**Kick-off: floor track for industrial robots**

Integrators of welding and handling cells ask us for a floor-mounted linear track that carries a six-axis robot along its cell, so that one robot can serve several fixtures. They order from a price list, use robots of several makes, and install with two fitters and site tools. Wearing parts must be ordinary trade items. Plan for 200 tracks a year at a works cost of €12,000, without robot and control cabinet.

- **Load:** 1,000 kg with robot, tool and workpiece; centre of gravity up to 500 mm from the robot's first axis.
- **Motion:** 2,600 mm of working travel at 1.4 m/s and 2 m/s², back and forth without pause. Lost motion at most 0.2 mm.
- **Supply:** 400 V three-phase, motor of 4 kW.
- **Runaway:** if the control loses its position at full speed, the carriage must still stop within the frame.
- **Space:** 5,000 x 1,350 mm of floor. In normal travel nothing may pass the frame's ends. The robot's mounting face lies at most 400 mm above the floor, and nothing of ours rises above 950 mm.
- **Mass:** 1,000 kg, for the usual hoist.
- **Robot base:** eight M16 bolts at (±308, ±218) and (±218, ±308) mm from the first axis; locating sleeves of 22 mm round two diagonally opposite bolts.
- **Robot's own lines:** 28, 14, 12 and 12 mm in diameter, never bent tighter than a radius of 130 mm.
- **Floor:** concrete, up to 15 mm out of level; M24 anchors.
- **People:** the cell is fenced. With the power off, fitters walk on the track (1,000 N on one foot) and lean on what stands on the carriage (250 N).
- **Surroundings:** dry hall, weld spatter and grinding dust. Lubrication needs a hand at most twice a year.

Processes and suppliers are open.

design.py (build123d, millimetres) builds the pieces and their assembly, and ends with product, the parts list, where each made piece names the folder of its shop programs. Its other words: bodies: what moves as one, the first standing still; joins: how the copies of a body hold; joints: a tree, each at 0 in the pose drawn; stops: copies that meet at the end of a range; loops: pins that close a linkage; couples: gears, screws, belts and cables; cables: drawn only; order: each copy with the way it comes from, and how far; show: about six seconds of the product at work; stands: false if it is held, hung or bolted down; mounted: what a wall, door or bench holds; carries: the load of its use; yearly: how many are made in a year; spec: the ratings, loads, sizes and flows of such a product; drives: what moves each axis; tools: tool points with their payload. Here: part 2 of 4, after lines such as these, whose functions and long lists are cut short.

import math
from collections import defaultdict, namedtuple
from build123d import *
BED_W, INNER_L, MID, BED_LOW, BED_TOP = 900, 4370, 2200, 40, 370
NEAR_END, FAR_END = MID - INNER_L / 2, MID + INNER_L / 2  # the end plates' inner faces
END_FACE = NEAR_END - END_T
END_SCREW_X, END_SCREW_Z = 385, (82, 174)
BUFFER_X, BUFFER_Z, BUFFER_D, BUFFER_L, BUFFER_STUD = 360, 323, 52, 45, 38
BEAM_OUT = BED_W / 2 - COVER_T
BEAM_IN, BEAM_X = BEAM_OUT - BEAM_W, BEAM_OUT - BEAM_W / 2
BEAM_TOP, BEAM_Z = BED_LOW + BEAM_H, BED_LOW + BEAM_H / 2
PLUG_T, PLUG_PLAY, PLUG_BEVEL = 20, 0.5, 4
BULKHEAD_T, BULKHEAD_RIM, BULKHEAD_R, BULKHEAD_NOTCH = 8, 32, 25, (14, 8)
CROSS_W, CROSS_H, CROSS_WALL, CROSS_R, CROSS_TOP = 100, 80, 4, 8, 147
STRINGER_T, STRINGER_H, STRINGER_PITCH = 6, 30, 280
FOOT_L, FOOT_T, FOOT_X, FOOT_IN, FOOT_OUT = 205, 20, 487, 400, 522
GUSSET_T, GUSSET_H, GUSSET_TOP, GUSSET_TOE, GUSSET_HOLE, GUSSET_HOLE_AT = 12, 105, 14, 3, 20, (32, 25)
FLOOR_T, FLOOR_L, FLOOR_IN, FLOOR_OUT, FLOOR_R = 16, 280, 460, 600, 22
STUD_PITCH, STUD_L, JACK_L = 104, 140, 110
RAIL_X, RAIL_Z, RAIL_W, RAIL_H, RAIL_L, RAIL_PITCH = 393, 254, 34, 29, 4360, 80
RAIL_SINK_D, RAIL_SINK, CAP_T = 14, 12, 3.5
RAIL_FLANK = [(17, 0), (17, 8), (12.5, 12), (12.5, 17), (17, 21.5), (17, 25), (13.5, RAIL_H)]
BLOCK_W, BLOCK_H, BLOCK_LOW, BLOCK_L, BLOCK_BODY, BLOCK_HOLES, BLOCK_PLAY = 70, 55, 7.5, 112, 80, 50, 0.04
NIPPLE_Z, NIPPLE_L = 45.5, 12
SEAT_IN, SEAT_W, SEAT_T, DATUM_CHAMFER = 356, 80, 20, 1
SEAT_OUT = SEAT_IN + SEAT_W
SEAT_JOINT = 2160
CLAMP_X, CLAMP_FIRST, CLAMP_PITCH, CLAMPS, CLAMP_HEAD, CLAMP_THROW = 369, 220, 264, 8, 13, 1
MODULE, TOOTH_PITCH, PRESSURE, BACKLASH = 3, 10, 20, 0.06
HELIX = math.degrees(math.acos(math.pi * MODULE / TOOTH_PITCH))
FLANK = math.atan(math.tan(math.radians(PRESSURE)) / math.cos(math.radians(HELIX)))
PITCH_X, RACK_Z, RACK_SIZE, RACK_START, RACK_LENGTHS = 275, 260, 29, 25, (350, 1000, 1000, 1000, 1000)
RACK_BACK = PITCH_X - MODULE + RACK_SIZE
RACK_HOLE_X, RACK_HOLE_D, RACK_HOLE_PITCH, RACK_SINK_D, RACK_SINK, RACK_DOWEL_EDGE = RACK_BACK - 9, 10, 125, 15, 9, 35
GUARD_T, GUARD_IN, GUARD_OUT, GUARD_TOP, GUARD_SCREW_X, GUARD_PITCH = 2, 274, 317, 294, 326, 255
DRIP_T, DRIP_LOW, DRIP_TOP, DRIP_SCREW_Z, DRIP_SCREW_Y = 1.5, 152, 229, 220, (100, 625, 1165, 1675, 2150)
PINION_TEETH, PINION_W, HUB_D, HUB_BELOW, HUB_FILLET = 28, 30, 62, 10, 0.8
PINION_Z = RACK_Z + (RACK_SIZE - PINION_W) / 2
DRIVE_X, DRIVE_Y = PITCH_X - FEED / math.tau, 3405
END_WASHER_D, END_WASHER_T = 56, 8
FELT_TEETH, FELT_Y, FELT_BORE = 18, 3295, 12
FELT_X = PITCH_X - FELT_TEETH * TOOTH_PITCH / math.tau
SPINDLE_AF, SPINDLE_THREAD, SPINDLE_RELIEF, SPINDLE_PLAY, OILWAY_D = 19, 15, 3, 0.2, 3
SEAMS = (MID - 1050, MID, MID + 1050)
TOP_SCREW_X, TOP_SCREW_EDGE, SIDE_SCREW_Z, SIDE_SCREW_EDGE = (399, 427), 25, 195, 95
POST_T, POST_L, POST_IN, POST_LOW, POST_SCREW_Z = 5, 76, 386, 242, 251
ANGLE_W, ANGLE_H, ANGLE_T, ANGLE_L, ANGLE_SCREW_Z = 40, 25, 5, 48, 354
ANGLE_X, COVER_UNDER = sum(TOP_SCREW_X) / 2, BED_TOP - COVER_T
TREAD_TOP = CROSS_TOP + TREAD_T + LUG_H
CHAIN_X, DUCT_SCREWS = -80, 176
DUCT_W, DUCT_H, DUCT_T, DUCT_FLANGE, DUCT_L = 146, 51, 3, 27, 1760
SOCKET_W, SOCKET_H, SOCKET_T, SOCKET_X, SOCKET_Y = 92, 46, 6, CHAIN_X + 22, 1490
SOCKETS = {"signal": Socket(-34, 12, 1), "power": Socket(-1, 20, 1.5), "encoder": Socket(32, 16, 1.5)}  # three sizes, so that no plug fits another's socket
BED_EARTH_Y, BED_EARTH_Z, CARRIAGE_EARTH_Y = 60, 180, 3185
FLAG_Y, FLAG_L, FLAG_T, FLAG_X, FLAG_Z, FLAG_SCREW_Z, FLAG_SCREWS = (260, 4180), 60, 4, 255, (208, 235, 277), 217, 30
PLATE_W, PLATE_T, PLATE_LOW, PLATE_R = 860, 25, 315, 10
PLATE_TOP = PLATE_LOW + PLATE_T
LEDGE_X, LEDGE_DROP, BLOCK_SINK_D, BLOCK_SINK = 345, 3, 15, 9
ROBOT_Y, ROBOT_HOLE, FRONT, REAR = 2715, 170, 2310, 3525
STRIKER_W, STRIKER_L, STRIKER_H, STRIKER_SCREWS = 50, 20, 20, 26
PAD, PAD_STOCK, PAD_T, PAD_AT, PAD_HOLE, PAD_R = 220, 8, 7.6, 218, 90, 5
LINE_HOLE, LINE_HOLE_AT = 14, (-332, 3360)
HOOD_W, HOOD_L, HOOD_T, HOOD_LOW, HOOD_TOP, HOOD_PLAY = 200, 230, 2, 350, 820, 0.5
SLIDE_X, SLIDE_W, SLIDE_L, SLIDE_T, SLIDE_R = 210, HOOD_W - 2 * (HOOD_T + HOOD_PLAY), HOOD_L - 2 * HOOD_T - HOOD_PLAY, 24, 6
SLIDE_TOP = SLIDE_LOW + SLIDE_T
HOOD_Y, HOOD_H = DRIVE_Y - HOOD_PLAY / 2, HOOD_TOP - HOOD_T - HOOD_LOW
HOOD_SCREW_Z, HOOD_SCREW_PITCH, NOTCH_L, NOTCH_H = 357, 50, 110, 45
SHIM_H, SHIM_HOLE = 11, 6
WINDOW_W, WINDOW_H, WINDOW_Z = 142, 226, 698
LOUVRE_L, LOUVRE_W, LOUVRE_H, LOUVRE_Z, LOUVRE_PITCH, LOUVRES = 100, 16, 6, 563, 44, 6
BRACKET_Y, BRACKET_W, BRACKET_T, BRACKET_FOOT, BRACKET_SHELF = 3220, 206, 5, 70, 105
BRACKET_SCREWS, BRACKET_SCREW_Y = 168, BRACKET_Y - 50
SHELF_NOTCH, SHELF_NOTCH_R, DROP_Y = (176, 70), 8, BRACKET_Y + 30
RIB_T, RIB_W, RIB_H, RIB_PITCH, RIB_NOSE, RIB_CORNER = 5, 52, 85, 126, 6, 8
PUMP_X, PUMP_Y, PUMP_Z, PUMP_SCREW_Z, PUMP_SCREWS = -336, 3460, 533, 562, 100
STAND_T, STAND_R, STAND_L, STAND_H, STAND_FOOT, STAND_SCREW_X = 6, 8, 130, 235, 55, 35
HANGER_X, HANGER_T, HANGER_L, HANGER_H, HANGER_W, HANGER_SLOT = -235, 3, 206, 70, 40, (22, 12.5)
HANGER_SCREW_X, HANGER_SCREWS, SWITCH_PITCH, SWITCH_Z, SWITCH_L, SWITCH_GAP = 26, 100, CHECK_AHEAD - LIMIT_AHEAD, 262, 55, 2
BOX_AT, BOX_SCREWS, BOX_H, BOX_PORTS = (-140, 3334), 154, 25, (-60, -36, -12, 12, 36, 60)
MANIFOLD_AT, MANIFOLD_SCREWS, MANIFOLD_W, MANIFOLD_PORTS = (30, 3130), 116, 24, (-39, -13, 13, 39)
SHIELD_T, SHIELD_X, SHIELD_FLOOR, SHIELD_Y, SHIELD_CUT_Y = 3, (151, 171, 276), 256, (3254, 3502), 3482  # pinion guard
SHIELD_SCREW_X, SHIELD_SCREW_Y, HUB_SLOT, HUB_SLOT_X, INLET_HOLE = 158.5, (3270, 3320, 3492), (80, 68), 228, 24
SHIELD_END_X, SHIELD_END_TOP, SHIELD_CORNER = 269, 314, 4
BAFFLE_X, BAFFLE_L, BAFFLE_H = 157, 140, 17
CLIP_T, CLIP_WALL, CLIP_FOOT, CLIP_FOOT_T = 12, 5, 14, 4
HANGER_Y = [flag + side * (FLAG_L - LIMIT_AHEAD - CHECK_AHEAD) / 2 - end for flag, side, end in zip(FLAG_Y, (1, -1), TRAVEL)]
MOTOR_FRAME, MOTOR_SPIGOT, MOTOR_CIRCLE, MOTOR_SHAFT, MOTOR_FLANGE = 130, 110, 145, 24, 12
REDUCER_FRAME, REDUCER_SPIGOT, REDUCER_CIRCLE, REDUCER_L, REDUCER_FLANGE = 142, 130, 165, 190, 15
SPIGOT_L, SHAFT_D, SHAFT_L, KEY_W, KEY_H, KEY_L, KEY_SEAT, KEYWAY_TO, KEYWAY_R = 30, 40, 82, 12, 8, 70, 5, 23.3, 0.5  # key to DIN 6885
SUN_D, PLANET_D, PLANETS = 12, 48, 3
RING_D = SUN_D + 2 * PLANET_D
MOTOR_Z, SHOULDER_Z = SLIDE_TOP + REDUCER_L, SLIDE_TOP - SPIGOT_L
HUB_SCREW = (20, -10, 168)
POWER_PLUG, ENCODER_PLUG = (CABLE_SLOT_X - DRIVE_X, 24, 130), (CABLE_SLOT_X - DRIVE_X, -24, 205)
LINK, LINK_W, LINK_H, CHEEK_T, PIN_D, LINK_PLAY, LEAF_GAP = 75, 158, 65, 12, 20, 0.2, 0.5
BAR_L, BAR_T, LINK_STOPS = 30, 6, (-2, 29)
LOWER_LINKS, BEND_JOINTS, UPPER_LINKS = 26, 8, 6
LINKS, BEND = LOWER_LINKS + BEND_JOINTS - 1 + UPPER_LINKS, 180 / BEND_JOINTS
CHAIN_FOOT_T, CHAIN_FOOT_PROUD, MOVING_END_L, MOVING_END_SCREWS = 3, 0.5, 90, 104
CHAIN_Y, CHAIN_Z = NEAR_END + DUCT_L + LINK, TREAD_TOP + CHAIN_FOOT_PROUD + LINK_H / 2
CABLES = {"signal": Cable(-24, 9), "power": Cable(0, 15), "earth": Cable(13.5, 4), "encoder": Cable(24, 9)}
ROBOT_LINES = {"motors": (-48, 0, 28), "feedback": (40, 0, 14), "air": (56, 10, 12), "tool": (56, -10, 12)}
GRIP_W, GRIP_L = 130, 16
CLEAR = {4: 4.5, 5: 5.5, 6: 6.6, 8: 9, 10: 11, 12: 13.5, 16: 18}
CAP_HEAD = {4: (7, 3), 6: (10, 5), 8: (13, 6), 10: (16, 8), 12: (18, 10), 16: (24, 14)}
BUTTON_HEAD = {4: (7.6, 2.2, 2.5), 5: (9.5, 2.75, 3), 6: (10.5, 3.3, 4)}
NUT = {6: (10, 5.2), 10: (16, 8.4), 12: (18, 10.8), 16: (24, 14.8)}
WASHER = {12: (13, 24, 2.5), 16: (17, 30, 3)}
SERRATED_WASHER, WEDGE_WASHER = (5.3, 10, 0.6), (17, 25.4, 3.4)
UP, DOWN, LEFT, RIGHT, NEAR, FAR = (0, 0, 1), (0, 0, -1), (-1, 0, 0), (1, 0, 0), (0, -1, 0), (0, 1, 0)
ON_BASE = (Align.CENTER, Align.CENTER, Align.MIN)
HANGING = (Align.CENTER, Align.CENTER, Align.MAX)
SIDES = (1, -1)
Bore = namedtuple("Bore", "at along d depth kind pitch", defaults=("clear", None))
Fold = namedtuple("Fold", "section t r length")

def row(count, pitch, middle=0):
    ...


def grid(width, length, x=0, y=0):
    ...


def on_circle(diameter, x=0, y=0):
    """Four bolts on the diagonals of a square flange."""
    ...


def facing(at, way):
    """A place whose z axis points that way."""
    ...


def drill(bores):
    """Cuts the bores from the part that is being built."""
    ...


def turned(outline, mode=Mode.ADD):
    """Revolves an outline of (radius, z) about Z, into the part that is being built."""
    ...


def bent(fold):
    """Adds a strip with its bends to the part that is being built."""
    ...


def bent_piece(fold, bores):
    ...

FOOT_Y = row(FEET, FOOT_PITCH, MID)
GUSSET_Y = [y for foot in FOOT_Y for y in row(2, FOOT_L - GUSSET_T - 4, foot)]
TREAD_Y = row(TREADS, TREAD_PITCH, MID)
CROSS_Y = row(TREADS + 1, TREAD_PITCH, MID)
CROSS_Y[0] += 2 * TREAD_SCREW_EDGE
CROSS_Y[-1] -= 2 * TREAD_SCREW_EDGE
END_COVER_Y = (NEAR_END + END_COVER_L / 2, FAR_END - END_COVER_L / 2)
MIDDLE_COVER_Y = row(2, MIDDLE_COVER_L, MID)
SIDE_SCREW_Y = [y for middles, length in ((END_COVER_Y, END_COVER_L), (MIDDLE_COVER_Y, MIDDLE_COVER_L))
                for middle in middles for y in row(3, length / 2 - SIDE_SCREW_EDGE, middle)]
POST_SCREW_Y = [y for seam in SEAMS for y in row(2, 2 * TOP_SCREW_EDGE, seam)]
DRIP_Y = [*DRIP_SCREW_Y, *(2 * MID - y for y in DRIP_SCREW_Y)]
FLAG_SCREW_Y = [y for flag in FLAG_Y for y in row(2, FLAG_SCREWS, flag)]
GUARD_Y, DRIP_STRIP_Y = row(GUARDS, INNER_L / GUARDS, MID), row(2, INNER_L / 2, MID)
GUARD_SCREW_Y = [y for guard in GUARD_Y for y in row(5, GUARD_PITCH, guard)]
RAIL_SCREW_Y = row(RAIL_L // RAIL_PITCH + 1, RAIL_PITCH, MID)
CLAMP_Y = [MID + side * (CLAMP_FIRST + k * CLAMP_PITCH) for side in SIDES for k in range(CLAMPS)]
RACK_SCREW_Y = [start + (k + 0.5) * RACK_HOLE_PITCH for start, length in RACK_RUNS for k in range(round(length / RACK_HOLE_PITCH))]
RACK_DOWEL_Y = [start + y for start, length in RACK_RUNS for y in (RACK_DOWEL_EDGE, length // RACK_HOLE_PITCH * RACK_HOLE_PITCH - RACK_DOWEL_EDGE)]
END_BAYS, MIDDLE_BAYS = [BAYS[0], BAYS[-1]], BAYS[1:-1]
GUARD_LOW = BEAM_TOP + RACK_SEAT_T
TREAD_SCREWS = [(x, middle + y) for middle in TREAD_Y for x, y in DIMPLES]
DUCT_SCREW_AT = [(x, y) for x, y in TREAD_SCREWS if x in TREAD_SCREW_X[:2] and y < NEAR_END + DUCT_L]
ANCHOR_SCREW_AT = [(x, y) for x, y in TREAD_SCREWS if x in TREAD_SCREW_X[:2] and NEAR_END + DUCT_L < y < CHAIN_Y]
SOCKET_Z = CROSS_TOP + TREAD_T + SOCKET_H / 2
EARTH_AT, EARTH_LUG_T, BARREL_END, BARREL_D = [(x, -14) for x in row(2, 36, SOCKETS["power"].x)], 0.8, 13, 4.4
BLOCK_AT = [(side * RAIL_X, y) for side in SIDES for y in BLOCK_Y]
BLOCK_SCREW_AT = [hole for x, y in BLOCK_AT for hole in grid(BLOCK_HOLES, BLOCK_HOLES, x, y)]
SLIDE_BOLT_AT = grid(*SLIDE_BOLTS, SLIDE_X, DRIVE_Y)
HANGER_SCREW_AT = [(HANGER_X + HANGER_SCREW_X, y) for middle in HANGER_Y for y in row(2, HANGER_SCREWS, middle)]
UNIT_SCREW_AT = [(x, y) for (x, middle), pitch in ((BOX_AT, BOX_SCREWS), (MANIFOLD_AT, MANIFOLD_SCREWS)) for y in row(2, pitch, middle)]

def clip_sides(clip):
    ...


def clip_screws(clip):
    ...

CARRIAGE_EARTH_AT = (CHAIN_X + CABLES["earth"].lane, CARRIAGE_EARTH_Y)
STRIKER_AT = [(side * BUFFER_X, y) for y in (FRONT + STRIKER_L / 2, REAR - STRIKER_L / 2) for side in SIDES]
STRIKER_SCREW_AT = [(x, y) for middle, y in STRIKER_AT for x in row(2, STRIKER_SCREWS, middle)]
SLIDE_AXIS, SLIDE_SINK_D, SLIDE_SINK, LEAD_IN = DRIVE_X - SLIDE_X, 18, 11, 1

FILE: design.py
def gear_teeth(teeth, width):
    """Adds a left-handed involute gear from z = 0; at half its width a tooth points along X."""
    pitch_r = teeth * TOOTH_PITCH / math.tau
    base_r, root_r, tip_r = pitch_r * math.cos(FLANK), pitch_r - 1.25 * MODULE, pitch_r + MODULE
    twist = math.degrees(width * math.tan(math.radians(HELIX)) / pitch_r)

    def on_flank(r, side, middle):
        roll = math.acos(min(base_r / r, 1))
        half = (TOOTH_PITCH / 2 - BACKLASH) / (2 * pitch_r) + math.tan(FLANK) - FLANK - math.tan(roll) + roll
        return Vector(r, 0).rotate(Axis.Z, middle + side * math.degrees(half))

    radii = [root_r + (tip_r - root_r) * k / 5 for k in range(6)]
    with BuildSketch(mode=Mode.PRIVATE) as section:
        with BuildLine():
            for middle in (twist / 2 + k * 360 / teeth for k in range(teeth)):
                rising, falling = ([on_flank(r, side, middle) for r in radii] for side in (-1, 1))
                Spline(*rising)
                RadiusArc(rising[-1], falling[-1], -tip_r)
                Spline(*falling[::-1])
                RadiusArc(falling[0], on_flank(root_r, -1, middle + 360 / teeth), -root_r)
        make_face()
    add(Solid.extrude_linear_with_rotation(section.face(), (0, 0, 0), (0, 0, width), -twist))


PINION_TOP = SHOULDER_Z - PINION_Z


def make_pinion():
    """Bought with the rack, with teeth and bore ground after hardening."""
    bore, hub = SHAFT_D / 2, HUB_D / 2
    with BuildPart() as pinion:
        gear_teeth(PINION_TEETH, PINION_W)
        turned([(0, -HUB_BELOW), (hub - LEAD_IN, -HUB_BELOW), (hub, LEAD_IN - HUB_BELOW), (hub, PINION_TOP - LEAD_IN), (hub - LEAD_IN, PINION_TOP), (0, PINION_TOP)])
        turned([(0, -HUB_BELOW), (bore, -HUB_BELOW), (bore, PINION_TOP - LEAD_IN), (bore + LEAD_IN, PINION_TOP), (0, PINION_TOP)], Mode.SUBTRACT)
        fillet([edge for edge in pinion.edges().filter_by(GeomType.CIRCLE) if abs(edge.radius - hub) < 0.01 and -1 < edge.arc_center.Z < PINION_W + 1], HUB_FILLET)
        with BuildSketch():
            RectangleRounded(KEYWAY_TO, KEY_W, KEYWAY_R, align=(Align.MIN, Align.CENTER))
        extrude(amount=PINION_TOP, both=True, mode=Mode.SUBTRACT)
    return pinion.part


def make_end_washer():
    with BuildPart() as washer:
        Cylinder(END_WASHER_D / 2, END_WASHER_T, align=ON_BASE)
        chamfer(washer.edges().sort_by(Axis.Z)[-1], LEAD_IN)
        drill([Bore((0, 0, 0), UP, CLEAR[16], END_WASHER_T)])
    return washer.part


JOURNAL_D, JOURNAL_L = FELT_BORE - 0.05, RACK_SIZE + 2 * SPINDLE_PLAY
SPINDLE_COLLAR = PLATE_LOW - RACK_Z + SPINDLE_PLAY
RELIEF_D, OIL_THREAD, OILWAY_L = 9.4, 8, 20
SPINDLE_BORES = [Bore((-JOURNAL_D / 2, 0, JOURNAL_L / 2), RIGHT, 2, JOURNAL_D)]


def make_felt_spindle():
    """Screwed in under the carriage; oil enters from below and reaches the felt through a cross hole."""
    top = SPINDLE_COLLAR + SPINDLE_THREAD
    with BuildPart() as spindle:
        with BuildSketch(Plane.XY.offset(JOURNAL_L)):
            RegularPolygon(SPINDLE_AF / 2, 6, major_radius=False)
        extrude(amount=SPINDLE_COLLAR - JOURNAL_L)
        turned([(0, 0), (JOURNAL_D / 2 - 0.5, 0), (JOURNAL_D / 2, 0.5), (JOURNAL_D / 2, SPINDLE_COLLAR), (RELIEF_D / 2, SPINDLE_COLLAR),
                (RELIEF_D / 2, SPINDLE_COLLAR + SPINDLE_RELIEF), (6, SPINDLE_COLLAR + SPINDLE_RELIEF), (6, top - LEAD_IN), (6 - LEAD_IN, top), (0, top)])
        drill([Bore((0, 0, 0), UP, 6, OIL_THREAD, "blind"), Bore((0, 0, 0), UP, OILWAY_D, OILWAY_L), *SPINDLE_BORES])
    return spindle.part


# ================================================================ hood and brackets
LOUVRE_AT = [LOUVRE_Z + k * LOUVRE_PITCH - HOOD_LOW for k in range(LOUVRES)]
# the back wall seats on the slide plate, the front wall on a shim
HOOD_BORES = [Bore((x, HOOD_SCREW_Z - HOOD_LOW - HOOD_H / 2, HOOD_L / 2), DOWN, CLEAR[4], HOOD_T) for x in row(3, HOOD_SCREW_PITCH)]
# each half is an end wall and a louvred side wall; it stands along Y, with the end wall toward +Z
HOOD_FOLD = Fold([(HOOD_T - HOOD_W / 2, (HOOD_L - HOOD_T) / 2), ((HOOD_W - HOOD_T) / 2, (HOOD_L - HOOD_T) / 2), ((HOOD_W - HOOD_T) / 2, -HOOD_L / 2)],
                 HOOD_T, HOOD_T, HOOD_H)


def hood_half():
    """Adds the two walls, with louvres that open downward."""
    with BuildPart(mode=Mode.PRIVATE) as louvre:
        with BuildSketch(Plane.YZ):
            Polygon((-LOUVRE_W / 2, 0), (LOUVRE_W / 2, 0), (-LOUVRE_W / 2, LOUVRE_H), align=None)
        extrude(amount=LOUVRE_L / 2, both=True)
        with BuildSketch(Plane.XZ):
            Trapezoid(LOUVRE_L, LOUVRE_H, 45, align=(Align.CENTER, Align.MIN))
        extrude(amount=LOUVRE_W, both=True, mode=Mode.INTERSECT)
    bent(HOOD_FOLD)
    drill(HOOD_BORES)
    for x, mode in ((HOOD_W / 2, Mode.ADD), (HOOD_W / 2 - HOOD_T, Mode.SUBTRACT)):
        with Locations(*(Plane((x, height - HOOD_H / 2, 0), x_dir=DOWN, z_dir=RIGHT) for height in LOUVRE_AT)):
            add(louvre.part, mode=mode)


def make_hood_back():
    """The window lets the motor's plugs be reached; the notch clears the push screws."""
    with BuildPart() as hood:
        hood_half()
        with BuildSketch(Plane.XY.offset(HOOD_L / 2)):
            with Locations((0, WINDOW_Z - HOOD_LOW - HOOD_H / 2)):
                SlotOverall(WINDOW_H, WINDOW_W, rotation=90)
        extrude(amount=-HOOD_T, mode=Mode.SUBTRACT)
        with Locations((HOOD_W / 2, -HOOD_H / 2, 0)):
            Box(4 * HOOD_T, 2 * NOTCH_H, NOTCH_L, mode=Mode.SUBTRACT)
    return hood.part


def make_hood_front():
    with BuildPart() as hood:
        hood_half()
    return hood.part


def make_hood_shim():
    """Stuck to the slide plate's front edge; its thickness is picked to suit the welded hood."""
    with BuildPart() as shim:
        with BuildSketch():
            RectangleRounded(SLIDE_W - 2 * SLIDE_R, SHIM_H, 2)
            with GridLocations(HOOD_SCREW_PITCH, 0, 3, 1):
                Circle(SHIM_HOLE / 2, mode=Mode.SUBTRACT)
        extrude(amount=HOOD_PLAY)
    return shim.part


def make_hood_lid():
    with BuildPart() as lid:
        with BuildSketch():
            RectangleRounded(HOOD_W, HOOD_L, 2 * HOOD_T)
        extrude(amount=HOOD_T)
    return lid.part


def chain_bends(rolled):
    """The angle of each of the chain's joints, from the fixed end on, when its loop has rolled on by so many links."""
    first = LOWER_LINKS + rolled
    return [BEND * max(0, min(1, k + 1 - first, first + BEND_JOINTS - k)) for k in range(LINKS + 1)]


def chain_pins(rolled):
    """(y, z, heading) at each joint."""
    y, z, heading, pins = CHAIN_Y, CHAIN_Z, 0, []
    for bend in chain_bends(rolled):
        heading += bend
        pins.append((y, z, heading))
        y, z = y + LINK * math.cos(math.radians(heading)), z + LINK * math.sin(math.radians(heading))
    return pins


PINS = chain_pins(0)
UPPER_Y, UPPER_Z = PINS[-1][:2]
SHELF_Z = UPPER_Z - LINK_H / 2
SHELF_H = SHELF_Z - PLATE_TOP
BRACKET_FOLD = Fold([(-BRACKET_FOOT, BRACKET_T / 2), (-BRACKET_T / 2, BRACKET_T / 2), (-BRACKET_T / 2, SHELF_H - BRACKET_T / 2), (BRACKET_SHELF, SHELF_H - BRACKET_T / 2)],
                    BRACKET_T, BRACKET_T, BRACKET_W)
BRACKET_BORES = [*(Bore((BRACKET_SCREW_Y - BRACKET_Y, y, 0), UP, CLEAR[8], BRACKET_T) for y in row(2, BRACKET_SCREWS)),
                 *(Bore((UPPER_Y - LINK - BRACKET_Y, y, SHELF_H), DOWN, CLEAR[6], BRACKET_T) for y in row(2, MOVING_END_SCREWS))]


def make_chain_bracket():
    """Holds the chain's moving end; the cables drop through a notch in its shelf."""
    with BuildPart() as bracket:
        bent(BRACKET_FOLD)
        drill(BRACKET_BORES)
        with BuildSketch(Plane.XY.offset(SHELF_H)):
            with Locations((BRACKET_SHELF, 0)):
                RectangleRounded(*SHELF_NOTCH, SHELF_NOTCH_R)
        extrude(amount=-BRACKET_T, mode=Mode.SUBTRACT)
    return bracket.part


def make_bracket_rib():
    with BuildPart() as rib:
        with BuildSketch():
            Polygon((RIB_CORNER, 0), (RIB_W, 0), (RIB_W, RIB_NOSE), (RIB_NOSE, RIB_H), (0, RIB_H), (0, RIB_CORNER), align=None)
        extrude(amount=RIB_T)
    return rib.part


STAND_FOLD = Fold([(STAND_T / 2, STAND_H), (STAND_T / 2, STAND_T / 2), (STAND_FOOT, STAND_T / 2)], STAND_T, STAND_R, STAND_L)
STAND_BORES = [bore for y in row(2, PUMP_SCREWS) for bore in (
    Bore((STAND_SCREW_X, y, 0), UP, CLEAR[6], STAND_T), Bore((0, y, PUMP_SCREW_Z - PLATE_TOP), RIGHT, CLEAR[6], STAND_T))]


def make_lubricator_stand():
    return bent_piece(STAND_FOLD, STAND_BORES)


HANGER_FOLD = Fold([(HANGER_T / 2, -HANGER_H), (HANGER_T / 2, -HANGER_T / 2), (HANGER_W, -HANGER_T / 2)], HANGER_T, HANGER_T, HANGER_L)
HANGER_BORES = [Bore((HANGER_SCREW_X, y, 0), DOWN, CLEAR[5], HANGER_T) for y in row(2, HANGER_SCREWS)]
HANGER_SLOT_AT = [(0, y, SWITCH_Z - PLATE_LOW) for y in row(2, SWITCH_PITCH)]


def make_switch_hanger():
    """Carries the two switches of one end, in slots that set their trip points."""
    with BuildPart() as hanger:
        bent(HANGER_FOLD)
        drill(HANGER_BORES)
        with BuildSketch(Plane.YZ):
            with Locations(*(at[1:] for at in HANGER_SLOT_AT)):
                SlotOverall(*HANGER_SLOT)
        extrude(amount=HANGER_T, mode=Mode.SUBTRACT)
    return hanger.part


SHIELD_MIDDLE, SHIELD_WALL_X = sum(SHIELD_Y) / 2, SHIELD_X[1] + SHIELD_T / 2
SHIELD_FOLD = Fold([(SHIELD_X[0], -SHIELD_T / 2), (SHIELD_WALL_X, -SHIELD_T / 2), *((x, SHIELD_FLOOR - PLATE_LOW - SHIELD_T / 2) for x in (SHIELD_WALL_X, SHIELD_X[2]))],
                   SHIELD_T, SHIELD_T, SHIELD_Y[1] - SHIELD_Y[0])
SHIELD_BORES = [*(Bore((SHIELD_SCREW_X, y - SHIELD_MIDDLE, 0), DOWN, CLEAR[5], SHIELD_T) for y in SHIELD_SCREW_Y),
                Bore((FELT_X, FELT_Y - SHIELD_MIDDLE, SHIELD_FLOOR - PLATE_LOW), DOWN, INLET_HOLE, SHIELD_T)]
HUB_SLOT_AT = (HUB_SLOT_X, DRIVE_Y - SHIELD_MIDDLE, SHIELD_FLOOR - PLATE_LOW)
SHIELD_CUT_AT = (SHIELD_WALL_X, SHIELD_CUT_Y - SHIELD_MIDDLE, SHIELD_FLOOR - PLATE_LOW + 3 * SHIELD_T)


def make_pinion_guard():
    """Keeps fingers out of both meshes; only the pinion's smooth hub and the oil inlet come through its floor."""
    with BuildPart() as guard:
        bent(SHIELD_FOLD)
        drill(SHIELD_BORES)
        with BuildSketch(Plane(HUB_SLOT_AT)):
            SlotOverall(*HUB_SLOT)
        extrude(amount=-SHIELD_T, mode=Mode.SUBTRACT)
        with Locations(SHIELD_CUT_AT):
            Box(2 * SHIELD_X[2], SHIELD_FOLD.length, PLATE_T, align=(Align.CENTER, Align.MIN, Align.MAX), mode=Mode.SUBTRACT)
    return guard.part


def make_guard_end():
    """Closes the pinion guard beyond the well, and stays clear of the rack so that the guard can be lowered and drawn out."""
    wall, high = SHIELD_X[1] + SHIELD_T, SHIELD_END_TOP - SHIELD_FLOOR
    with BuildPart() as end:
        with BuildSketch() as profile:
            Polygon((wall + SHIELD_CORNER, 0), (SHIELD_END_X, 0), (SHIELD_END_X, high), (wall, high), (wall, SHIELD_CORNER), align=None)
            fillet(profile.vertices().group_by(Axis.X)[-1].sort_by(Axis.Y)[-1], SHIELD_T)
        extrude(amount=SHIELD_T)
    return end.part


def make_guard_baffle():
    """Stands on the guard's flange and rises into the carriage's well, between the motor's cables and the pinion."""
    with BuildPart() as baffle:
        with BuildSketch() as outline:
            Rectangle(BAFFLE_L, BAFFLE_H, align=(Align.CENTER, Align.MIN))
            fillet(outline.vertices().group_by(Axis.Y)[-1], SHIELD_T)
        extrude(amount=SHIELD_T)
    return baffle.part


# ================================================================ bought: fasteners
def hex_socket(across, top, depth):
    with BuildSketch(Plane.XY.offset(top), mode=Mode.PRIVATE) as socket:
        RegularPolygon(across / 2, 6, major_radius=False)
    extrude(socket.sketch, -depth, mode=Mode.SUBTRACT)


def shank(d, length):
    return [(0, -length), (0.45 * d, -length), (d / 2, 0.05 * d - length), (d / 2, 0)]


def make_cap_screw(d, length):
    head, key = CAP_HEAD[d]
    with BuildPart() as screw:
        turned([*shank(d, length), (head / 2, 0), (head / 2, 0.9 * d), (head / 2 - 0.09 * d, d), (0, d)])
        hex_socket(key, d, 0.55 * d)
    return screw.part


def make_button_screw(d, length):
    head, high, key = BUTTON_HEAD[d]
    with BuildPart() as screw:
        turned([*shank(d, length), (head / 2, 0), (head / 2, 0.15 * high), (0.42 * head, 0.55 * high), (0.22 * head, high), (0, high)])
        hex_socket(key, high, 0.6 * high)
    return screw.part


def make_stud():
    with BuildPart() as stud:
        Cylinder(8, STUD_L, align=HANGING)
        chamfer(stud.edges().filter_by(GeomType.CIRCLE), 0.6)
    return stud.part


def make_nut(d, thin=False):
    across, high = NUT[d][0], d / 2 if thin else NUT[d][1]
    with BuildPart() as nut:
        with BuildSketch():
            RegularPolygon(across / 2, 6, major_radius=False)
        extrude(amount=high)
        turned([(d / 2, 0), (across / 2, 0), (0.6 * across, 0.08 * across), (0.6 * across, high - 0.08 * across), (across / 2, high), (d / 2, high)], Mode.INTERSECT)
    return nut.part


def make_lock_nut(d):
    across, high = NUT[d]
    with BuildPart() as nut:
        add(make_nut(d))
        turned([(d / 2, high), (across / 2 - 0.5, high), (0.4 * across, high + 0.3 * d), (d / 2, high + 0.3 * d)])
    return nut.part


def make_ring(bore, outside, thickness):
    """A washer, seal or bearing, standing on z = 0."""
    with BuildPart() as ring:
        Cylinder(outside / 2, thickness, align=ON_BASE)
        Cylinder(bore / 2, thickness, align=ON_BASE, mode=Mode.SUBTRACT)
    return ring.part


def make_pin(d, length, lead):
    with BuildPart() as pin:
        Cylinder(d / 2, length, align=ON_BASE)
        chamfer(pin.edges().sort_by(Axis.Z)[0], lead)
    return pin.part


def make_rail_clamp():
    """Its eccentric head presses the rail against the shoulder, with half its throw to spare."""
    used = RAIL_X - RAIL_W / 2 - CLAMP_X - CLAMP_HEAD / 2
    with BuildPart() as screw:
        with Locations((used, math.sqrt(CLAMP_THROW ** 2 - used ** 2))):
            Cylinder(CLAMP_HEAD / 2, 5, align=ON_BASE)
        Cylinder(3, 12, align=HANGING)
        hex_socket(4, 5, 3)
    return screw.part


def make_key(length=KEY_L):
    with BuildPart() as key:
        with BuildSketch(Plane.YZ):
            SlotOverall(length, KEY_W, rotation=90)
        extrude(amount=KEY_H)
        chamfer(key.faces().sort_by(Axis.X)[-1].edges(), KEYWAY_R)
    return key.part


# ================================================================ bought: guides, rack and buffers
def rail_section(play=0):
    """The rail's outline in XZ."""
    right = [(x + play, z + (play if z > 20 else -play if z > 15 else play if z else 0)) for x, z in RAIL_FLANK]
    return right + [(-x, z) for x, z in right[::-1]]


def make_rail():
    with BuildPart() as rail:
        with BuildSketch(Plane.XZ):
            Polygon(*rail_section(), align=None)
        extrude(amount=RAIL_L / 2, both=True)
        chamfer(rail.edges().filter_by(Axis.Y).group_by(Axis.Z)[0], DATUM_CHAMFER)
        drill(Bore((0, y - MID, RAIL_H), DOWN, d, depth) for y in RAIL_SCREW_Y for d, depth in ((CLEAR[8], RAIL_H), (RAIL_SINK_D, RAIL_SINK)))
    return rail.part


BLOCK_BORES = [Bore((x, y, BLOCK_H), DOWN, 8, 12) for x, y in grid(BLOCK_HOLES, BLOCK_HOLES)]


def make_guide_block():
    """Steel body between two ball returns with wipers, and an oil inlet."""
    with BuildPart() as block:
        with Locations((0, 0, BLOCK_LOW)):
            Box(BLOCK_W, BLOCK_BODY, BLOCK_H - BLOCK_LOW, align=ON_BASE)
            Box(BLOCK_W - 2, BLOCK_L, BLOCK_H - BLOCK_LOW - 3, align=ON_BASE)
        with Locations(facing((0, -BLOCK_L / 2, NIPPLE_Z), NEAR)):
            Cylinder(4, NIPPLE_L, align=ON_BASE)
        with BuildSketch(Plane.XZ):
            Polygon(*rail_section(BLOCK_PLAY), align=None)
        extrude(amount=BLOCK_L, both=True, mode=Mode.SUBTRACT)
        drill(BLOCK_BORES)
    return block.part


def make_rack():
    """A matched set of butted lengths. The origin lies on the pitch line at half height, in the middle of the first gap; the teeth point to -X."""
    lean, length = math.tan(math.radians(HELIX)), sum(RACK_LENGTHS)
    tooth = [(x, TOOTH_PITCH / 2 + side * (TOOTH_PITCH / 4 + x * math.tan(FLANK))) for x, side in ((1.25 * MODULE, -1), (-MODULE, -1), (-MODULE, 1), (1.25 * MODULE, 1))]
    back = RACK_BACK - PITCH_X
    outline = [(back, 0), (1.25 * MODULE, 0), *((x, y + start) for start in range(0, length, TOOTH_PITCH) for x, y in tooth), (1.25 * MODULE, length), (back, length)]
    with BuildPart() as rack:
        with BuildSketch(Plane((0, lean * RACK_SIZE / 2, -RACK_SIZE / 2))):
            Polygon(*outline[::-1], align=None)
        extrude(amount=RACK_SIZE * math.hypot(1, lean), dir=Vector(0, -lean, 1).normalized())
        chamfer(rack.edges().filter_by(Axis.Y).group_by(Axis.Z)[0].sort_by(Axis.X)[-1], DATUM_CHAMFER)
        sizes = [(y, *size) for y in RACK_SCREW_Y for size in ((RACK_HOLE_D, RACK_SIZE), (RACK_SINK_D, RACK_SINK))] + [(y, 8, RACK_SIZE) for y in RACK_DOWEL_Y]
        drill(Bore((RACK_HOLE_X - PITCH_X, y - RACK_START, RACK_SIZE / 2), DOWN, d, depth) for y, d, depth in sizes)
    return rack.part


def make_felt_pinion():
    with BuildPart() as pinion:
        gear_teeth(FELT_TEETH, RACK_SIZE)
        drill([Bore((0, 0, 0), UP, FELT_BORE, RACK_SIZE)])
    return pinion.part


BUFFER_BASE = 3


def make_buffer():
    with BuildPart() as buffer:
        with Locations((0, 0, BUFFER_BASE)):
            Cylinder(BUFFER_D / 2, BUFFER_L - BUFFER_BASE, align=ON_BASE)
        fillet(buffer.edges().sort_by(Axis.Z)[-1], 8)
    return buffer.part


def make_buffer_stud():
    with BuildPart() as stud:
        turned([*shank(12, BUFFER_STUD), (BUFFER_D / 2, 0), (BUFFER_D / 2, BUFFER_BASE), (0, BUFFER_BASE)])
    return stud.part


# ================================================================ bought: reducer (z = 0 at its flange) and motor (likewise)
PLAY = 0.03
OUTPUT_BEARING, OUTPUT_BEARING_Z, OUTPUT_SEAL = (50, 80, 20), (-20, 30), (50, 72, 8)
INPUT_BEARING, INPUT_BEARING_Z = (40, 68, 15), 115
PLANET_Z, PLANET_W, PLANET_PIN = 68, 30, 16
PLANET_AT = [tuple(Vector((SUN_D + PLANET_D) / 2, 0).rotate(Axis.Z, k * 360 / PLANETS))[:2] for k in range(PLANETS)]
FLANGE_BORES = [Bore((x, y, 0), UP, CLEAR[10], REDUCER_FLANGE) for x, y in on_circle(REDUCER_CIRCLE)]
REDUCER_BORES = [Bore((x, y, REDUCER_L), DOWN, 8, 18) for x, y in on_circle(MOTOR_CIRCLE)]
SHAFT_BORE = Bore((0, 0, -SPIGOT_L - SHAFT_L), UP, 16, 36)
HUB_BORE = Bore((HUB_SCREW[0], 1, HUB_SCREW[2]), FAR, 6, 24)
KEY_AT = (SHAFT_D / 2 - KEY_SEAT, 0, -SPIGOT_L - SHAFT_L / 2)
MOTOR_BEARING, MOTOR_BEARING_Z = (30, 62, 16), (4, 146)
STATOR_L, BRAKE_L, ENCODER_L = 170, 40, 30

def make_reducer_housing():
    """Its wide bore is the fixed ring gear."""
    spigot = REDUCER_SPIGOT / 2 - PLAY / 2
    with BuildPart() as housing:
        turned([(0, -SPIGOT_L), (spigot - LEAD_IN, -SPIGOT_L), (spigot, LEAD_IN - SPIGOT_L), (spigot, 0), (70, 0), (70, 135), (0, 135)])
        for z, size, high in ((0, REDUCER_FRAME, REDUCER_FLANGE), (135, MOTOR_FRAME + 5, REDUCER_L - 135)):
            with BuildSketch(Plane.XY.offset(z)):
                RectangleRounded(size, size, 10)
            extrude(amount=high)
        steps = [(36, -SPIGOT_L, -20), (40, -20, 0), (36, 0, 30), (40, 30, 50), (RING_D / 2, 50, 105), (30, 105, 115), (34, 115, 130), (32, 130, 135), (MOTOR_SPIGOT / 2, 135, REDUCER_L)]
        turned([(0, -SPIGOT_L), *((r, z) for r, *ends in steps for z in ends), (0, REDUCER_L)], Mode.SUBTRACT)
        drill([*FLANGE_BORES, *REDUCER_BORES, Bore((HUB_SCREW[0], 0, HUB_SCREW[2]), NEAR, 14, REDUCER_FRAME)])
    return housing.part


def make_output_seal():
    """Radial shaft seal, drawn free: the bore squeezes its case, and the shaft spreads its lip."""
    shaft, case, high = OUTPUT_SEAL[0] / 2, OUTPUT_SEAL[1] / 2 + 0.15, OUTPUT_SEAL[2]
    with BuildPart() as seal:
        turned([(shaft + 1, 0), (case, 0), (case, high), (case - 2, high), (case - 2, 2), (shaft + 3, 2), (shaft + 3, high - 1), (shaft + 1, high - 1), (shaft - 1, high - 3)])
    return seal.part


def make_reducer_output():
    """Output shaft and planet carrier."""
    shaft, journal, end = SHAFT_D / 2 - PLAY / 3, OUTPUT_BEARING[0] / 2 - PLAY, -SPIGOT_L - SHAFT_L
    with BuildPart() as output:
        turned([(0, end), (shaft - LEAD_IN, end), (shaft, end + LEAD_IN), (shaft, -SPIGOT_L), (journal, -SPIGOT_L), (journal, PLAY), (30, PLAY), (30, 30 - PLAY), (journal, 30 - PLAY),
                (journal, 50 + PLAY), (30, 50 + PLAY), (30, 53), (48, 53), (48, PLANET_Z - PLAY), (0, PLANET_Z - PLAY)])
        with Locations(*((x, y, PLANET_Z - 1) for x, y in PLANET_AT)):
            Cylinder(PLANET_PIN / 2 - PLAY, PLANET_W + 2, align=ON_BASE)
        turned([(14, PLANET_Z + PLANET_W + PLAY), (48, PLANET_Z + PLANET_W + PLAY), (48, 104), (14, 104)])
        with Locations(KEY_AT):
            add(make_key(), mode=Mode.SUBTRACT)
        drill([SHAFT_BORE])
    return output.part


def make_reducer_sun():
    """Sun shaft with the slit hub that clamps the motor's shaft."""
    sun, journal, top = SUN_D / 2 - PLAY, INPUT_BEARING[0] / 2 - PLAY, REDUCER_L - 8
    with BuildPart() as shaft:
        turned([(0, PLANET_Z + 0.5), (sun, PLANET_Z + 0.5), (sun, 106), (24, 106), (24, 115 - PLAY), (journal, 115 - PLAY), (journal, 130 + PLAY), (24, 130 + PLAY),
                (24, 152), (32, 152), (32, top), (MOTOR_SHAFT / 2 + LEAD_IN, top), (MOTOR_SHAFT / 2, top - LEAD_IN), (MOTOR_SHAFT / 2, 138), (0, 138)])
        with Locations((0, 0, 145)):
            Box(40, 2, 40, align=(Align.MIN, Align.CENTER, Align.MIN), mode=Mode.SUBTRACT)
        drill([HUB_BORE, Bore(HUB_SCREW, FAR, CLEAR[6], 10), Bore(HUB_SCREW, NEAR, 11, 20)])
    return shaft.part


def plug_socket(at, d):
    """An angled socket on the motor's side, threaded at its lower end."""
    x, y, z = at
    with Locations((x, y, z)):
        Cylinder(d / 2 + 1, 26, align=ON_BASE)
        Cylinder(d / 2, 10, align=HANGING)
    with Locations((x, y, z + 14)):
        Box(-x - 55, d - 3, d - 3, align=(Align.MIN, Align.CENTER, Align.CENTER))


def make_motor_stator():
    with BuildPart() as stator:
        with BuildSketch():
            RectangleRounded(MOTOR_FRAME, MOTOR_FRAME, 8)
        extrude(amount=STATOR_L)
        with Locations(*((1.25 * x, 1.25 * y, MOTOR_FLANGE) for x, y in on_circle(MOTOR_CIRCLE))):
            Cylinder(27, STATOR_L, align=ON_BASE, mode=Mode.SUBTRACT)
        Cylinder(MOTOR_SPIGOT / 2 - PLAY / 2, 6, align=HANGING)
        steps = [(17, -6, 4), (31, 4, 20), (27, 20, 26), (36, 26, 140), (27, 140, 146), (31, 146, 162), (17, 162, STATOR_L)]
        turned([(0, -6), *((r, z) for r, *ends in steps for z in ends), (0, STATOR_L)], Mode.SUBTRACT)
        drill(Bore((x, y, 0), UP, CLEAR[8], MOTOR_FLANGE) for x, y in on_circle(MOTOR_CIRCLE))
        plug_socket(POWER_PLUG, 23)
    return stator.part


def make_motor_rotor():
    """Shaft with magnets, brake disc and encoder hub."""
    journal = MOTOR_BEARING[0] / 2 - PLAY
    steps = [(MOTOR_SHAFT / 2, -50, -6), (journal, -6, 20 + PLAY), (19, 20 + PLAY, 30), (35, 30, 136), (19, 136, 146 - PLAY), (journal, 146 - PLAY, 176), (45, 176, 182), (6, 182, 228)]
    with BuildPart() as rotor:
        turned([(0, -50), *((r, z) for r, *ends in steps for z in ends), (0, 228)])
        chamfer(rotor.edges().sort_by(Axis.Z)[0], LEAD_IN)
    return rotor.part


def make_motor_brake():
    top = STATOR_L + BRAKE_L
    with BuildPart() as brake:
        turned([(47, STATOR_L), (62, STATOR_L), (62, top - 3), (59, top), (8, top), (8, 182.3), (47, 182.3)])
    return brake.part


def make_motor_encoder():
    low = STATOR_L + BRAKE_L
    with BuildPart() as encoder:
        turned([(7, low), (58, low), (58, low + ENCODER_L - 5), (53, low + ENCODER_L), (0, low + ENCODER_L), (0, 230), (7, 230)])
        plug_socket(ENCODER_PLUG, 17)
    return encoder.part


def make_plug(d):
    """A keyed round plug; its nut screws onto the socket above z = -11."""
    with BuildPart() as plug:
        turned([(0, -50), (d / 3, -50), (d / 2, -40), (d / 2, -16), (d / 2 + 2, -16), (d / 2 + 2, 0), (d / 2, 0), (d / 2, -11), (0, -11)])
    return plug.part


# ================================================================ bought: chain, lubricator and electrics
def chain_piece(first=0, last=LINK, eye=True, pin=True):
    """Adds two cheeks from y = first to last, with an eye at 0 and a pin at LINK. The chain bends toward +Z; its stops, between the leaves, are left out"""
    inner, leaf, r = LINK_W / 2 - CHEEK_T, (CHEEK_T - LINK_PLAY) / 2, LINK_H / 2
    with BuildPart(mode=Mode.PRIVATE) as cheek:
        with Locations((inner, first, 0)):
            Box(CHEEK_T, last - first, LINK_H, align=(Align.MIN, Align.MIN, Align.CENTER))
        for wanted, x, y, way in ((eye, LINK_W / 2, 0, LEFT), (pin, inner, LINK, RIGHT)):
            if wanted:
                with Locations(facing((x + way[0] * leaf, y, 0), way)):
                    Box(LINK_H + 2 * LEAF_GAP, 2 * LINK_H, CHEEK_T, align=ON_BASE, mode=Mode.SUBTRACT)
                with Locations(facing((x, y, 0), way)):
                    Cylinder(r, leaf, align=ON_BASE)
        if eye:
            drill([Bore((LINK_W / 2, 0, 0), LEFT, PIN_D + LINK_PLAY, leaf)])
        if pin:
            with Locations(facing((inner, LINK, 0), RIGHT)):
                Cylinder(PIN_D / 2, CHEEK_T - 1, align=ON_BASE)
        mirror(about=Plane.YZ)
    add(cheek.part)


def crossbar(side):
    with Locations((0, LINK / 2, side * (LINK_H - BAR_T) / 2)):
        Box(LINK_W - 2 * CHEEK_T, BAR_L, BAR_T)
    if side < 0:
        with BuildSketch(Plane.XY.offset(-LINK_H / 2), mode=Mode.PRIVATE) as pockets:
            with Locations(*((x, LINK / 2) for x in row(5, 26))):
                SlotOverall(20, 13)
        extrude(pockets.sketch, BAR_T / 2, mode=Mode.SUBTRACT)


def strain_relief():
    """Adds both crossbars of an end bracket, and between them the clamp that grips each cable."""
    for side in SIDES:
        crossbar(side)
    with Locations((0, LINK / 2, 0)):
        Box(GRIP_W, GRIP_L, LINK_H - 2 * BAR_T)
    drill(Bore((cable.lane, (LINK - GRIP_L) / 2, 0), FAR, cable.d, GRIP_L) for cable in CABLES.values())
    drill(Bore((lane, (LINK - GRIP_L) / 2, z), FAR, d, GRIP_L) for lane, z, d in ROBOT_LINES.values())


def make_chain_link():
    with BuildPart() as link:
        chain_piece()
        for side in SIDES:
            crossbar(side)
    return link.part


def make_chain_fixed_end():
    feet = [(x - CHAIN_X, y - CHAIN_Y + LINK, TREAD_TOP - CHAIN_Z) for x, y in ANCHOR_SCREW_AT]
    with BuildPart() as end:
        chain_piece(first=3, eye=False)
        strain_relief()
        with Locations(*feet):
            Box(DUCT_SCREWS - LINK_W + 2, BAR_L, CHAIN_FOOT_T, align=ON_BASE)
        drill(Bore(foot, UP, CLEAR[6], CHAIN_FOOT_T) for foot in feet)
    return end.part


def make_chain_moving_end():
    with BuildPart() as end:
        chain_piece(last=MOVING_END_L, pin=False)
        strain_relief()
        with Locations(*((x, LINK, LINK_H / 2) for x in row(2, MOVING_END_SCREWS + 6))):
            Box(34, BAR_L, BAR_T, align=HANGING)
        drill(Bore((x, LINK, LINK_H / 2), DOWN, CLEAR[6], BAR_T) for x in row(2, MOVING_END_SCREWS))
    return end.part


# The lubricator's origin is under its lid, on the face that meets the stand.
LID, PUMP_BOX, PUMP_BOX_X, TANK, TANK_X = (139, 156, 15), (84, 130, 104), -54, (112, 140, 125), -77
PUMP_BORES = [Bore((0, y, PUMP_SCREW_Z - PUMP_Z), LEFT, 6, 11) for y in row(2, PUMP_SCREWS)]
PUMP_OUTLETS, OUTLET_L = [(-11, -45), (-11, -25)], 12


def make_lubricator_head():
    """Lid with the gear pump's motor, timer and level switch, and a pressure gauge."""
    with BuildPart() as head:
        with Locations((PUMP_BOX_X, 10, 0)):
            Box(*PUMP_BOX, align=ON_BASE)
        fillet(head.edges().filter_by_position(Axis.Z, 1, PUMP_BOX[2]), 8)
        with BuildSketch():
            with Locations((-LID[0] / 2, 0)):
                RectangleRounded(*LID[:2], 8)
        extrude(amount=LID[2])
        Box(14, PUMP_SCREWS + 20, 40, align=(Align.MAX, Align.CENTER, Align.MIN))
        with Locations(facing((PUMP_BOX_X - PUMP_BOX[0] / 2, 35, 80), LEFT)):
            Cylinder(20, 14, align=ON_BASE)
        with Locations(*PUMP_OUTLETS):
            Cylinder(5, OUTLET_L, align=HANGING)
        drill(PUMP_BORES)
    return head.part


def make_lubricator_tank():
    with BuildPart() as tank:
        with BuildSketch():
            with Locations((TANK_X, 0)):
                RectangleRounded(*TANK[:2], 14)
        extrude(amount=-TANK[2], taper=1.5)
        fillet(tank.edges().group_by(Axis.Z)[0], 6)
        with Locations((TANK_X, 0)):
            Box(TANK[0] - 18, TANK[1] - 18, TANK[2] - 6, align=HANGING, mode=Mode.SUBTRACT)
    return tank.part


def make_knob(d, high):
    with BuildPart() as knob:
        Cylinder(d / 2, high, align=ON_BASE)
        fillet(knob.edges().sort_by(Axis.Z)[-1], 3)
    return knob.part


def make_manifold():
    """One inlet and seven metered outlets; it hangs from z = 0."""
    with BuildPart() as manifold:
        Box(MANIFOLD_W, MANIFOLD_SCREWS + 14, BOX_H, align=HANGING)
        with Locations(*(facing((0, y, RAIL_Z + NIPPLE_Z - PLATE_LOW), RIGHT) for y in MANIFOLD_PORTS)):
            Cylinder(5, 2 * MANIFOLD_W)
        drill(Bore((0, y, 0), DOWN, CLEAR[4], BOX_H) for y in row(2, MANIFOLD_SCREWS))
    return manifold.part


def make_signal_box():
    """Six M12 sockets with their plugs, and the trunk's gland; it hangs from z = 0."""
    with BuildPart() as box:
        Box(30, BOX_SCREWS + 14, BOX_H, align=HANGING)
        fillet(box.edges().filter_by(Axis.Z), 4)
        with Locations(*((0, y, -BOX_H) for y in BOX_PORTS)):
            Cylinder(7.5, OUTLET_L, align=HANGING)
        with Locations(facing((0, BOX_SCREWS / 2 + 7, -BOX_H / 2), FAR)):
            Cylinder(8, OUTLET_L, align=ON_BASE)
        drill(Bore((0, y, 0), DOWN, CLEAR[4], BOX_H) for y in row(2, BOX_SCREWS))
    return box.part


def make_oil_inlet():
    """Banjo fitting, whose collar also keeps the felt pinion on."""
    with BuildPart() as inlet:
        turned([(0, -6), (3, -6), (3, 0), (10, 0), (10, 2), (6, 2), (6, 14), (0, 14)])
        hex_socket(5, 14, 4)
    return inlet.part


def make_clip(clip):
    """Hangs from z = 0; the lines run through it along Y."""
    (left, right), drop = clip_sides(clip), max(PLATE_LOW - z + d / 2 for _, z, d in clip.lines) + CLIP_WALL
    with BuildPart() as body:
        with Locations(((left + right) / 2, 0)):
            Box(right - left, CLIP_T, drop, align=HANGING)
            Box(right - left + 2 * CLIP_FOOT, CLIP_T, CLIP_FOOT_T, align=HANGING)
        drill(Bore((x, -CLIP_T / 2, z - PLATE_LOW), FAR, d, CLIP_T) for x, z, d in clip.lines)
        drill(Bore((x, 0, 0), DOWN, CLEAR[4], CLIP_FOOT_T) for x in clip_screws(clip))
    return body.part


def make_grommet():
    """Lines the hole through the carriage; drawn free, 0.4 larger than the hole."""
    bore, outside, rim = LINE_HOLE / 2 - 1.5, LINE_HOLE / 2 + 0.2, LINE_HOLE / 2 + 2
    with BuildPart() as grommet:
        turned([(bore, -PLATE_T), (outside, -PLATE_T), (outside, 0), (rim, 0), (rim, 2), (bore, 2)])
    return grommet.part


def make_earth_lug():
    """Ring tongue on z = 0, with its crimp barrel along X."""
    with BuildPart() as lug:
        with BuildSketch():
            Circle(5)
            Rectangle(BARREL_END, 4, align=(Align.MIN, Align.CENTER))
            Circle(SERRATED_WASHER[0] / 2, mode=Mode.SUBTRACT)
        extrude(amount=EARTH_LUG_T)
        with Locations(facing((BARREL_END, 0, BARREL_D / 2), LEFT)):
            Cylinder(BARREL_D / 2, 6, align=ON_BASE)
    return lug.part


def make_socket(d):
    """Keyed panel socket: thread below z = 0, coupling above."""
    with BuildPart() as socket:
        with BuildSketch():
            RegularPolygon(d / 2 + 3, 6, major_radius=False)
        extrude(amount=5)
        Cylinder(d / 2, 10, align=HANGING)
        Cylinder(d / 2 + 1.5, 24, align=ON_BASE)
        drill([Bore((0, 0, 24), DOWN, d - 2, 14)])
        with Locations((0, d / 2 - 1, 10)):
            Box(2, 3, 12, align=ON_BASE)
    return socket.part


# ================================================================ where everything stands
OTHER_SIDE = Location((0, 2 * MID, 0), 180)


def both_sides(places):
    """The right side's places, then the left's: the left side is the right turned about the bed's middle."""
    places = list(places)
    return places + [OTHER_SIDE * place for place in places]


def at_level(points, z, way=UP):
    return [facing((x, y, z), way) for x, y in points]


def on_wall(x, ys, z, way):
    return [facing((x, y, z), way) for y in ys]


STUD_AT = [(FOOT_X, y) for foot in FOOT_Y for y in row(2, STUD_PITCH, foot)]
FOOT_AT = [(FOOT_X, y) for y in FOOT_Y]
END_SCREW_AT = [(side * END_SCREW_X, z) for side in SIDES for z in END_SCREW_Z]
END_WASHER_H, END_NUT_H = WASHER[16][2], 8
RAIL_SCREW_AT = [(RAIL_X, y) for y in RAIL_SCREW_Y]
TOP_SCREW_Y = [NEAR_END + TOP_SCREW_EDGE, *POST_SCREW_Y, FAR_END - TOP_SCREW_EDGE]
SWITCH_Y = [y for middle in HANGER_Y for y in row(2, SWITCH_PITCH, middle)]  # near speed check (also home), near limit, far limit, far speed check
SWITCH_X = SWITCH_GAP - FLAG_X
BARE_SCREW_AT = [at for at in TREAD_SCREWS if at not in DUCT_SCREW_AT + ANCHOR_SCREW_AT]
REDUCER, MOTOR, PUMP = Pos(DRIVE_X, DRIVE_Y, SLIDE_TOP), Pos(DRIVE_X, DRIVE_Y, MOTOR_Z), Pos(PUMP_X, PUMP_Y, PUMP_Z)
HOOD_MIDDLE = (SLIDE_X, HOOD_Y, HOOD_LOW + HOOD_H / 2)
SOCKET_PLATE = facing((SOCKET_X, SOCKET_Y + SOCKET_T, SOCKET_Z), NEAR)
SOCKET_AT = {name: SOCKET_PLATE * Pos(socket.x, 0, SOCKET_T) for name, socket in SOCKETS.items()}
EARTHS = [*(SOCKET_PLATE * facing((*at, 0), DOWN) * Rot(0, 0, -90) for at in EARTH_AT),  # two on the socket plate, then the bed's and the carriage's
          facing((-BEAM_IN, BED_EARTH_Y, BED_EARTH_Z), RIGHT) * Rot(0, 0, 180), facing((*CARRIAGE_EARTH_AT, PLATE_LOW), DOWN) * Rot(0, 0, -90)]
PINION_LOW = PINION_Z - HUB_BELOW

AT = {
    "Beam plug": [Location(Plane((side * BEAM_X, y + (side > 0) * PLUG_T, BEAM_Z), x_dir=(side, 0, 0), z_dir=(0, -side, 0)))
                  for y in (NEAR_END, FAR_END - PLUG_T) for side in SIDES],
    "Bulkhead": both_sides(facing((BEAM_X, y + BULKHEAD_T / 2, BEAM_Z), NEAR) for y in GUSSET_Y),
    "Cross member": [Pos(0, y, CROSS_TOP - CROSS_H / 2) for y in CROSS_Y],
    **{name: [Pos(x, y, CROSS_TOP - STRINGER_H / 2) for y, _ in bays for x in row(3, STRINGER_PITCH)] for name, bays in (("End stringer", END_BAYS), ("Middle stringer", MIDDLE_BAYS))},
    "Short rail seat": both_sides([Pos(SEAT_IN, NEAR_END, BEAM_TOP)]),
    "Long rail seat": both_sides([Pos(SEAT_IN, SEAT_JOINT, BEAM_TOP)]),
    "Foot plate": both_sides(at_level(FOOT_AT, BED_LOW - FOOT_T)),
    "Gusset": both_sides(facing((BEAM_OUT, y + GUSSET_T / 2, BED_LOW), NEAR) for y in GUSSET_Y),
    "Floor plate": both_sides(at_level(FOOT_AT, 0)),
    "Stud": both_sides(at_level(STUD_AT, STUD_L)),
    "Jack screw": both_sides(at_level(FOOT_AT, FLOOR_T + JACK_L)),
    "Foot nut": both_sides(at_level(STUD_AT, BED_LOW)) + both_sides(at_level(STUD_AT, BED_LOW + NUT[16][1])),
    "End plate": both_sides([facing((0, NEAR_END, BED_LOW), NEAR)]),
    "End plate washer": both_sides(facing((x, END_FACE, z), NEAR) for x, z in END_SCREW_AT),
    "End plate nut": both_sides(facing((x, END_FACE - END_WASHER_H, z), NEAR) for x, z in END_SCREW_AT),
    "End plate screw": both_sides(facing((x, END_FACE - END_WASHER_H - END_NUT_H, z), NEAR) for x, z in END_SCREW_AT),
    **dict.fromkeys(("Buffer", "Buffer stud"), both_sides(facing((side * BUFFER_X, NEAR_END, BUFFER_Z), FAR) for side in SIDES)),
    "Buffer washer": both_sides(facing((side * BUFFER_X, END_FACE, BUFFER_Z), NEAR) for side in SIDES),
    "Buffer nut": both_sides(facing((side * BUFFER_X, END_FACE - WASHER[12][2], BUFFER_Z), NEAR) for side in SIDES),
    "Cover angle": both_sides(Location((side * ANGLE_X, NEAR_END, COVER_UNDER), (0, 180, 0)) for side in SIDES),
    "Angle screw": both_sides(facing((side * x, NEAR_END + ANGLE_T, ANGLE_SCREW_Z), FAR) for side in SIDES for x in TOP_SCREW_X),
    "Rail": both_sides([Pos(RAIL_X, MID, RAIL_Z)]),
    "Rail screw": both_sides(at_level(RAIL_SCREW_AT, RAIL_Z + RAIL_H - RAIL_SINK)),
    "Rail cap": both_sides(at_level(RAIL_SCREW_AT, RAIL_Z + RAIL_H - CAP_T)),
    "Rail clamp": both_sides(Pos(CLAMP_X, y, RAIL_Z) for y in CLAMP_Y),
    "Rack screw": [Pos(RACK_HOLE_X, y, RACK_Z + RACK_SIZE - RACK_SINK) for y in RACK_SCREW_Y],
    "Rack dowel": [Pos(RACK_HOLE_X, y, RACK_Z + RACK_SIZE - 45) for y in RACK_DOWEL_Y],
    "Rack cover": [Pos(GUARD_OUT, y, GUARD_LOW) for y in GUARD_Y],
    "Rack cover screw": [Pos(GUARD_SCREW_X, y, GUARD_LOW + GUARD_T) for y in GUARD_SCREW_Y],
    "Drip strip": [Location(Plane((BEAM_IN - (side > 0) * DRIP_T, y, DRIP_SCREW_Z), x_dir=(0, side, 0), z_dir=(side, 0, 0))) for side, y in zip(SIDES, DRIP_STRIP_Y)],
    "Drip strip screw": on_wall(BEAM_IN - DRIP_T, DRIP_Y, DRIP_SCREW_Z, LEFT),
    "Switch flag": [Pos(-BEAM_IN, y, FLAG_SCREW_Z) for y in FLAG_Y],
    "Flag screw": on_wall(FLAG_T - BEAM_IN, FLAG_SCREW_Y, FLAG_SCREW_Z, RIGHT),
    "Tread plate": [Pos(0, y, CROSS_TOP) for y in TREAD_Y],
    "Tread screw": at_level(BARE_SCREW_AT, TREAD_TOP) + at_level(DUCT_SCREW_AT, TREAD_TOP + DUCT_T),
    "Chain anchor screw": at_level(ANCHOR_SCREW_AT, TREAD_TOP + CHAIN_FOOT_T),
    "Cover post": both_sides(Pos(SEAT_OUT, y, COVER_UNDER) for y in SEAMS),
    "Post screw": both_sides(on_wall(SEAT_OUT + POST_T, POST_SCREW_Y, POST_SCREW_Z, RIGHT)),
    "End cover": both_sides(Pos(BED_W / 2, y, BED_TOP) for y in END_COVER_Y),
    "Middle cover": both_sides(Pos(BED_W / 2, y, BED_TOP) for y in MIDDLE_COVER_Y),
    "End cover bar": both_sides(Pos(TOP_SCREW_X[0], y, COVER_UNDER) for y in END_COVER_Y),
    "Middle cover bar": both_sides(Pos(TOP_SCREW_X[0], y, COVER_UNDER) for y in MIDDLE_COVER_Y),
    "Cover top screw": both_sides(Pos(x, y, BED_TOP) for x in TOP_SCREW_X for y in TOP_SCREW_Y),
    "Cover side screw": both_sides(on_wall(BED_W / 2, SIDE_SCREW_Y, SIDE_SCREW_Z, RIGHT)),
    "Guide block": at_level(BLOCK_AT, RAIL_Z),
    "Block spacer": [Location((x, y, RAIL_Z + BLOCK_H), 180 * (x < 0)) for x, y in BLOCK_AT],
    "Striker": at_level(STRIKER_AT, PLATE_LOW),
    "Striker screw": at_level(STRIKER_SCREW_AT, PLATE_LOW - STRIKER_H, DOWN),
    "Block screw": at_level(BLOCK_SCREW_AT, PLATE_TOP - LEDGE_DROP - BLOCK_SINK),
    "Robot pad": [Location((0, ROBOT_Y, PLATE_TOP), 90 * k) * Pos(PAD_AT, PAD_AT) for k in range(4)],
    "Switch hanger": [Pos(HANGER_X, y, PLATE_LOW) for y in HANGER_Y],
    "Hanger screw": at_level(HANGER_SCREW_AT, PLATE_LOW - HANGER_T, DOWN),
    "Proximity switch": on_wall(SWITCH_X, SWITCH_Y, SWITCH_Z, RIGHT),
    "Switch nut": on_wall(HANGER_X, SWITCH_Y, SWITCH_Z, LEFT) + on_wall(HANGER_X + HANGER_T, SWITCH_Y, SWITCH_Z, RIGHT),
    "Unit screw": at_level(UNIT_SCREW_AT, PLATE_LOW - BOX_H, DOWN),
    "Slide washer": at_level(SLIDE_BOLT_AT, SLIDE_TOP),
    "Slide bolt": at_level(SLIDE_BOLT_AT, SLIDE_TOP + WASHER[12][2]),
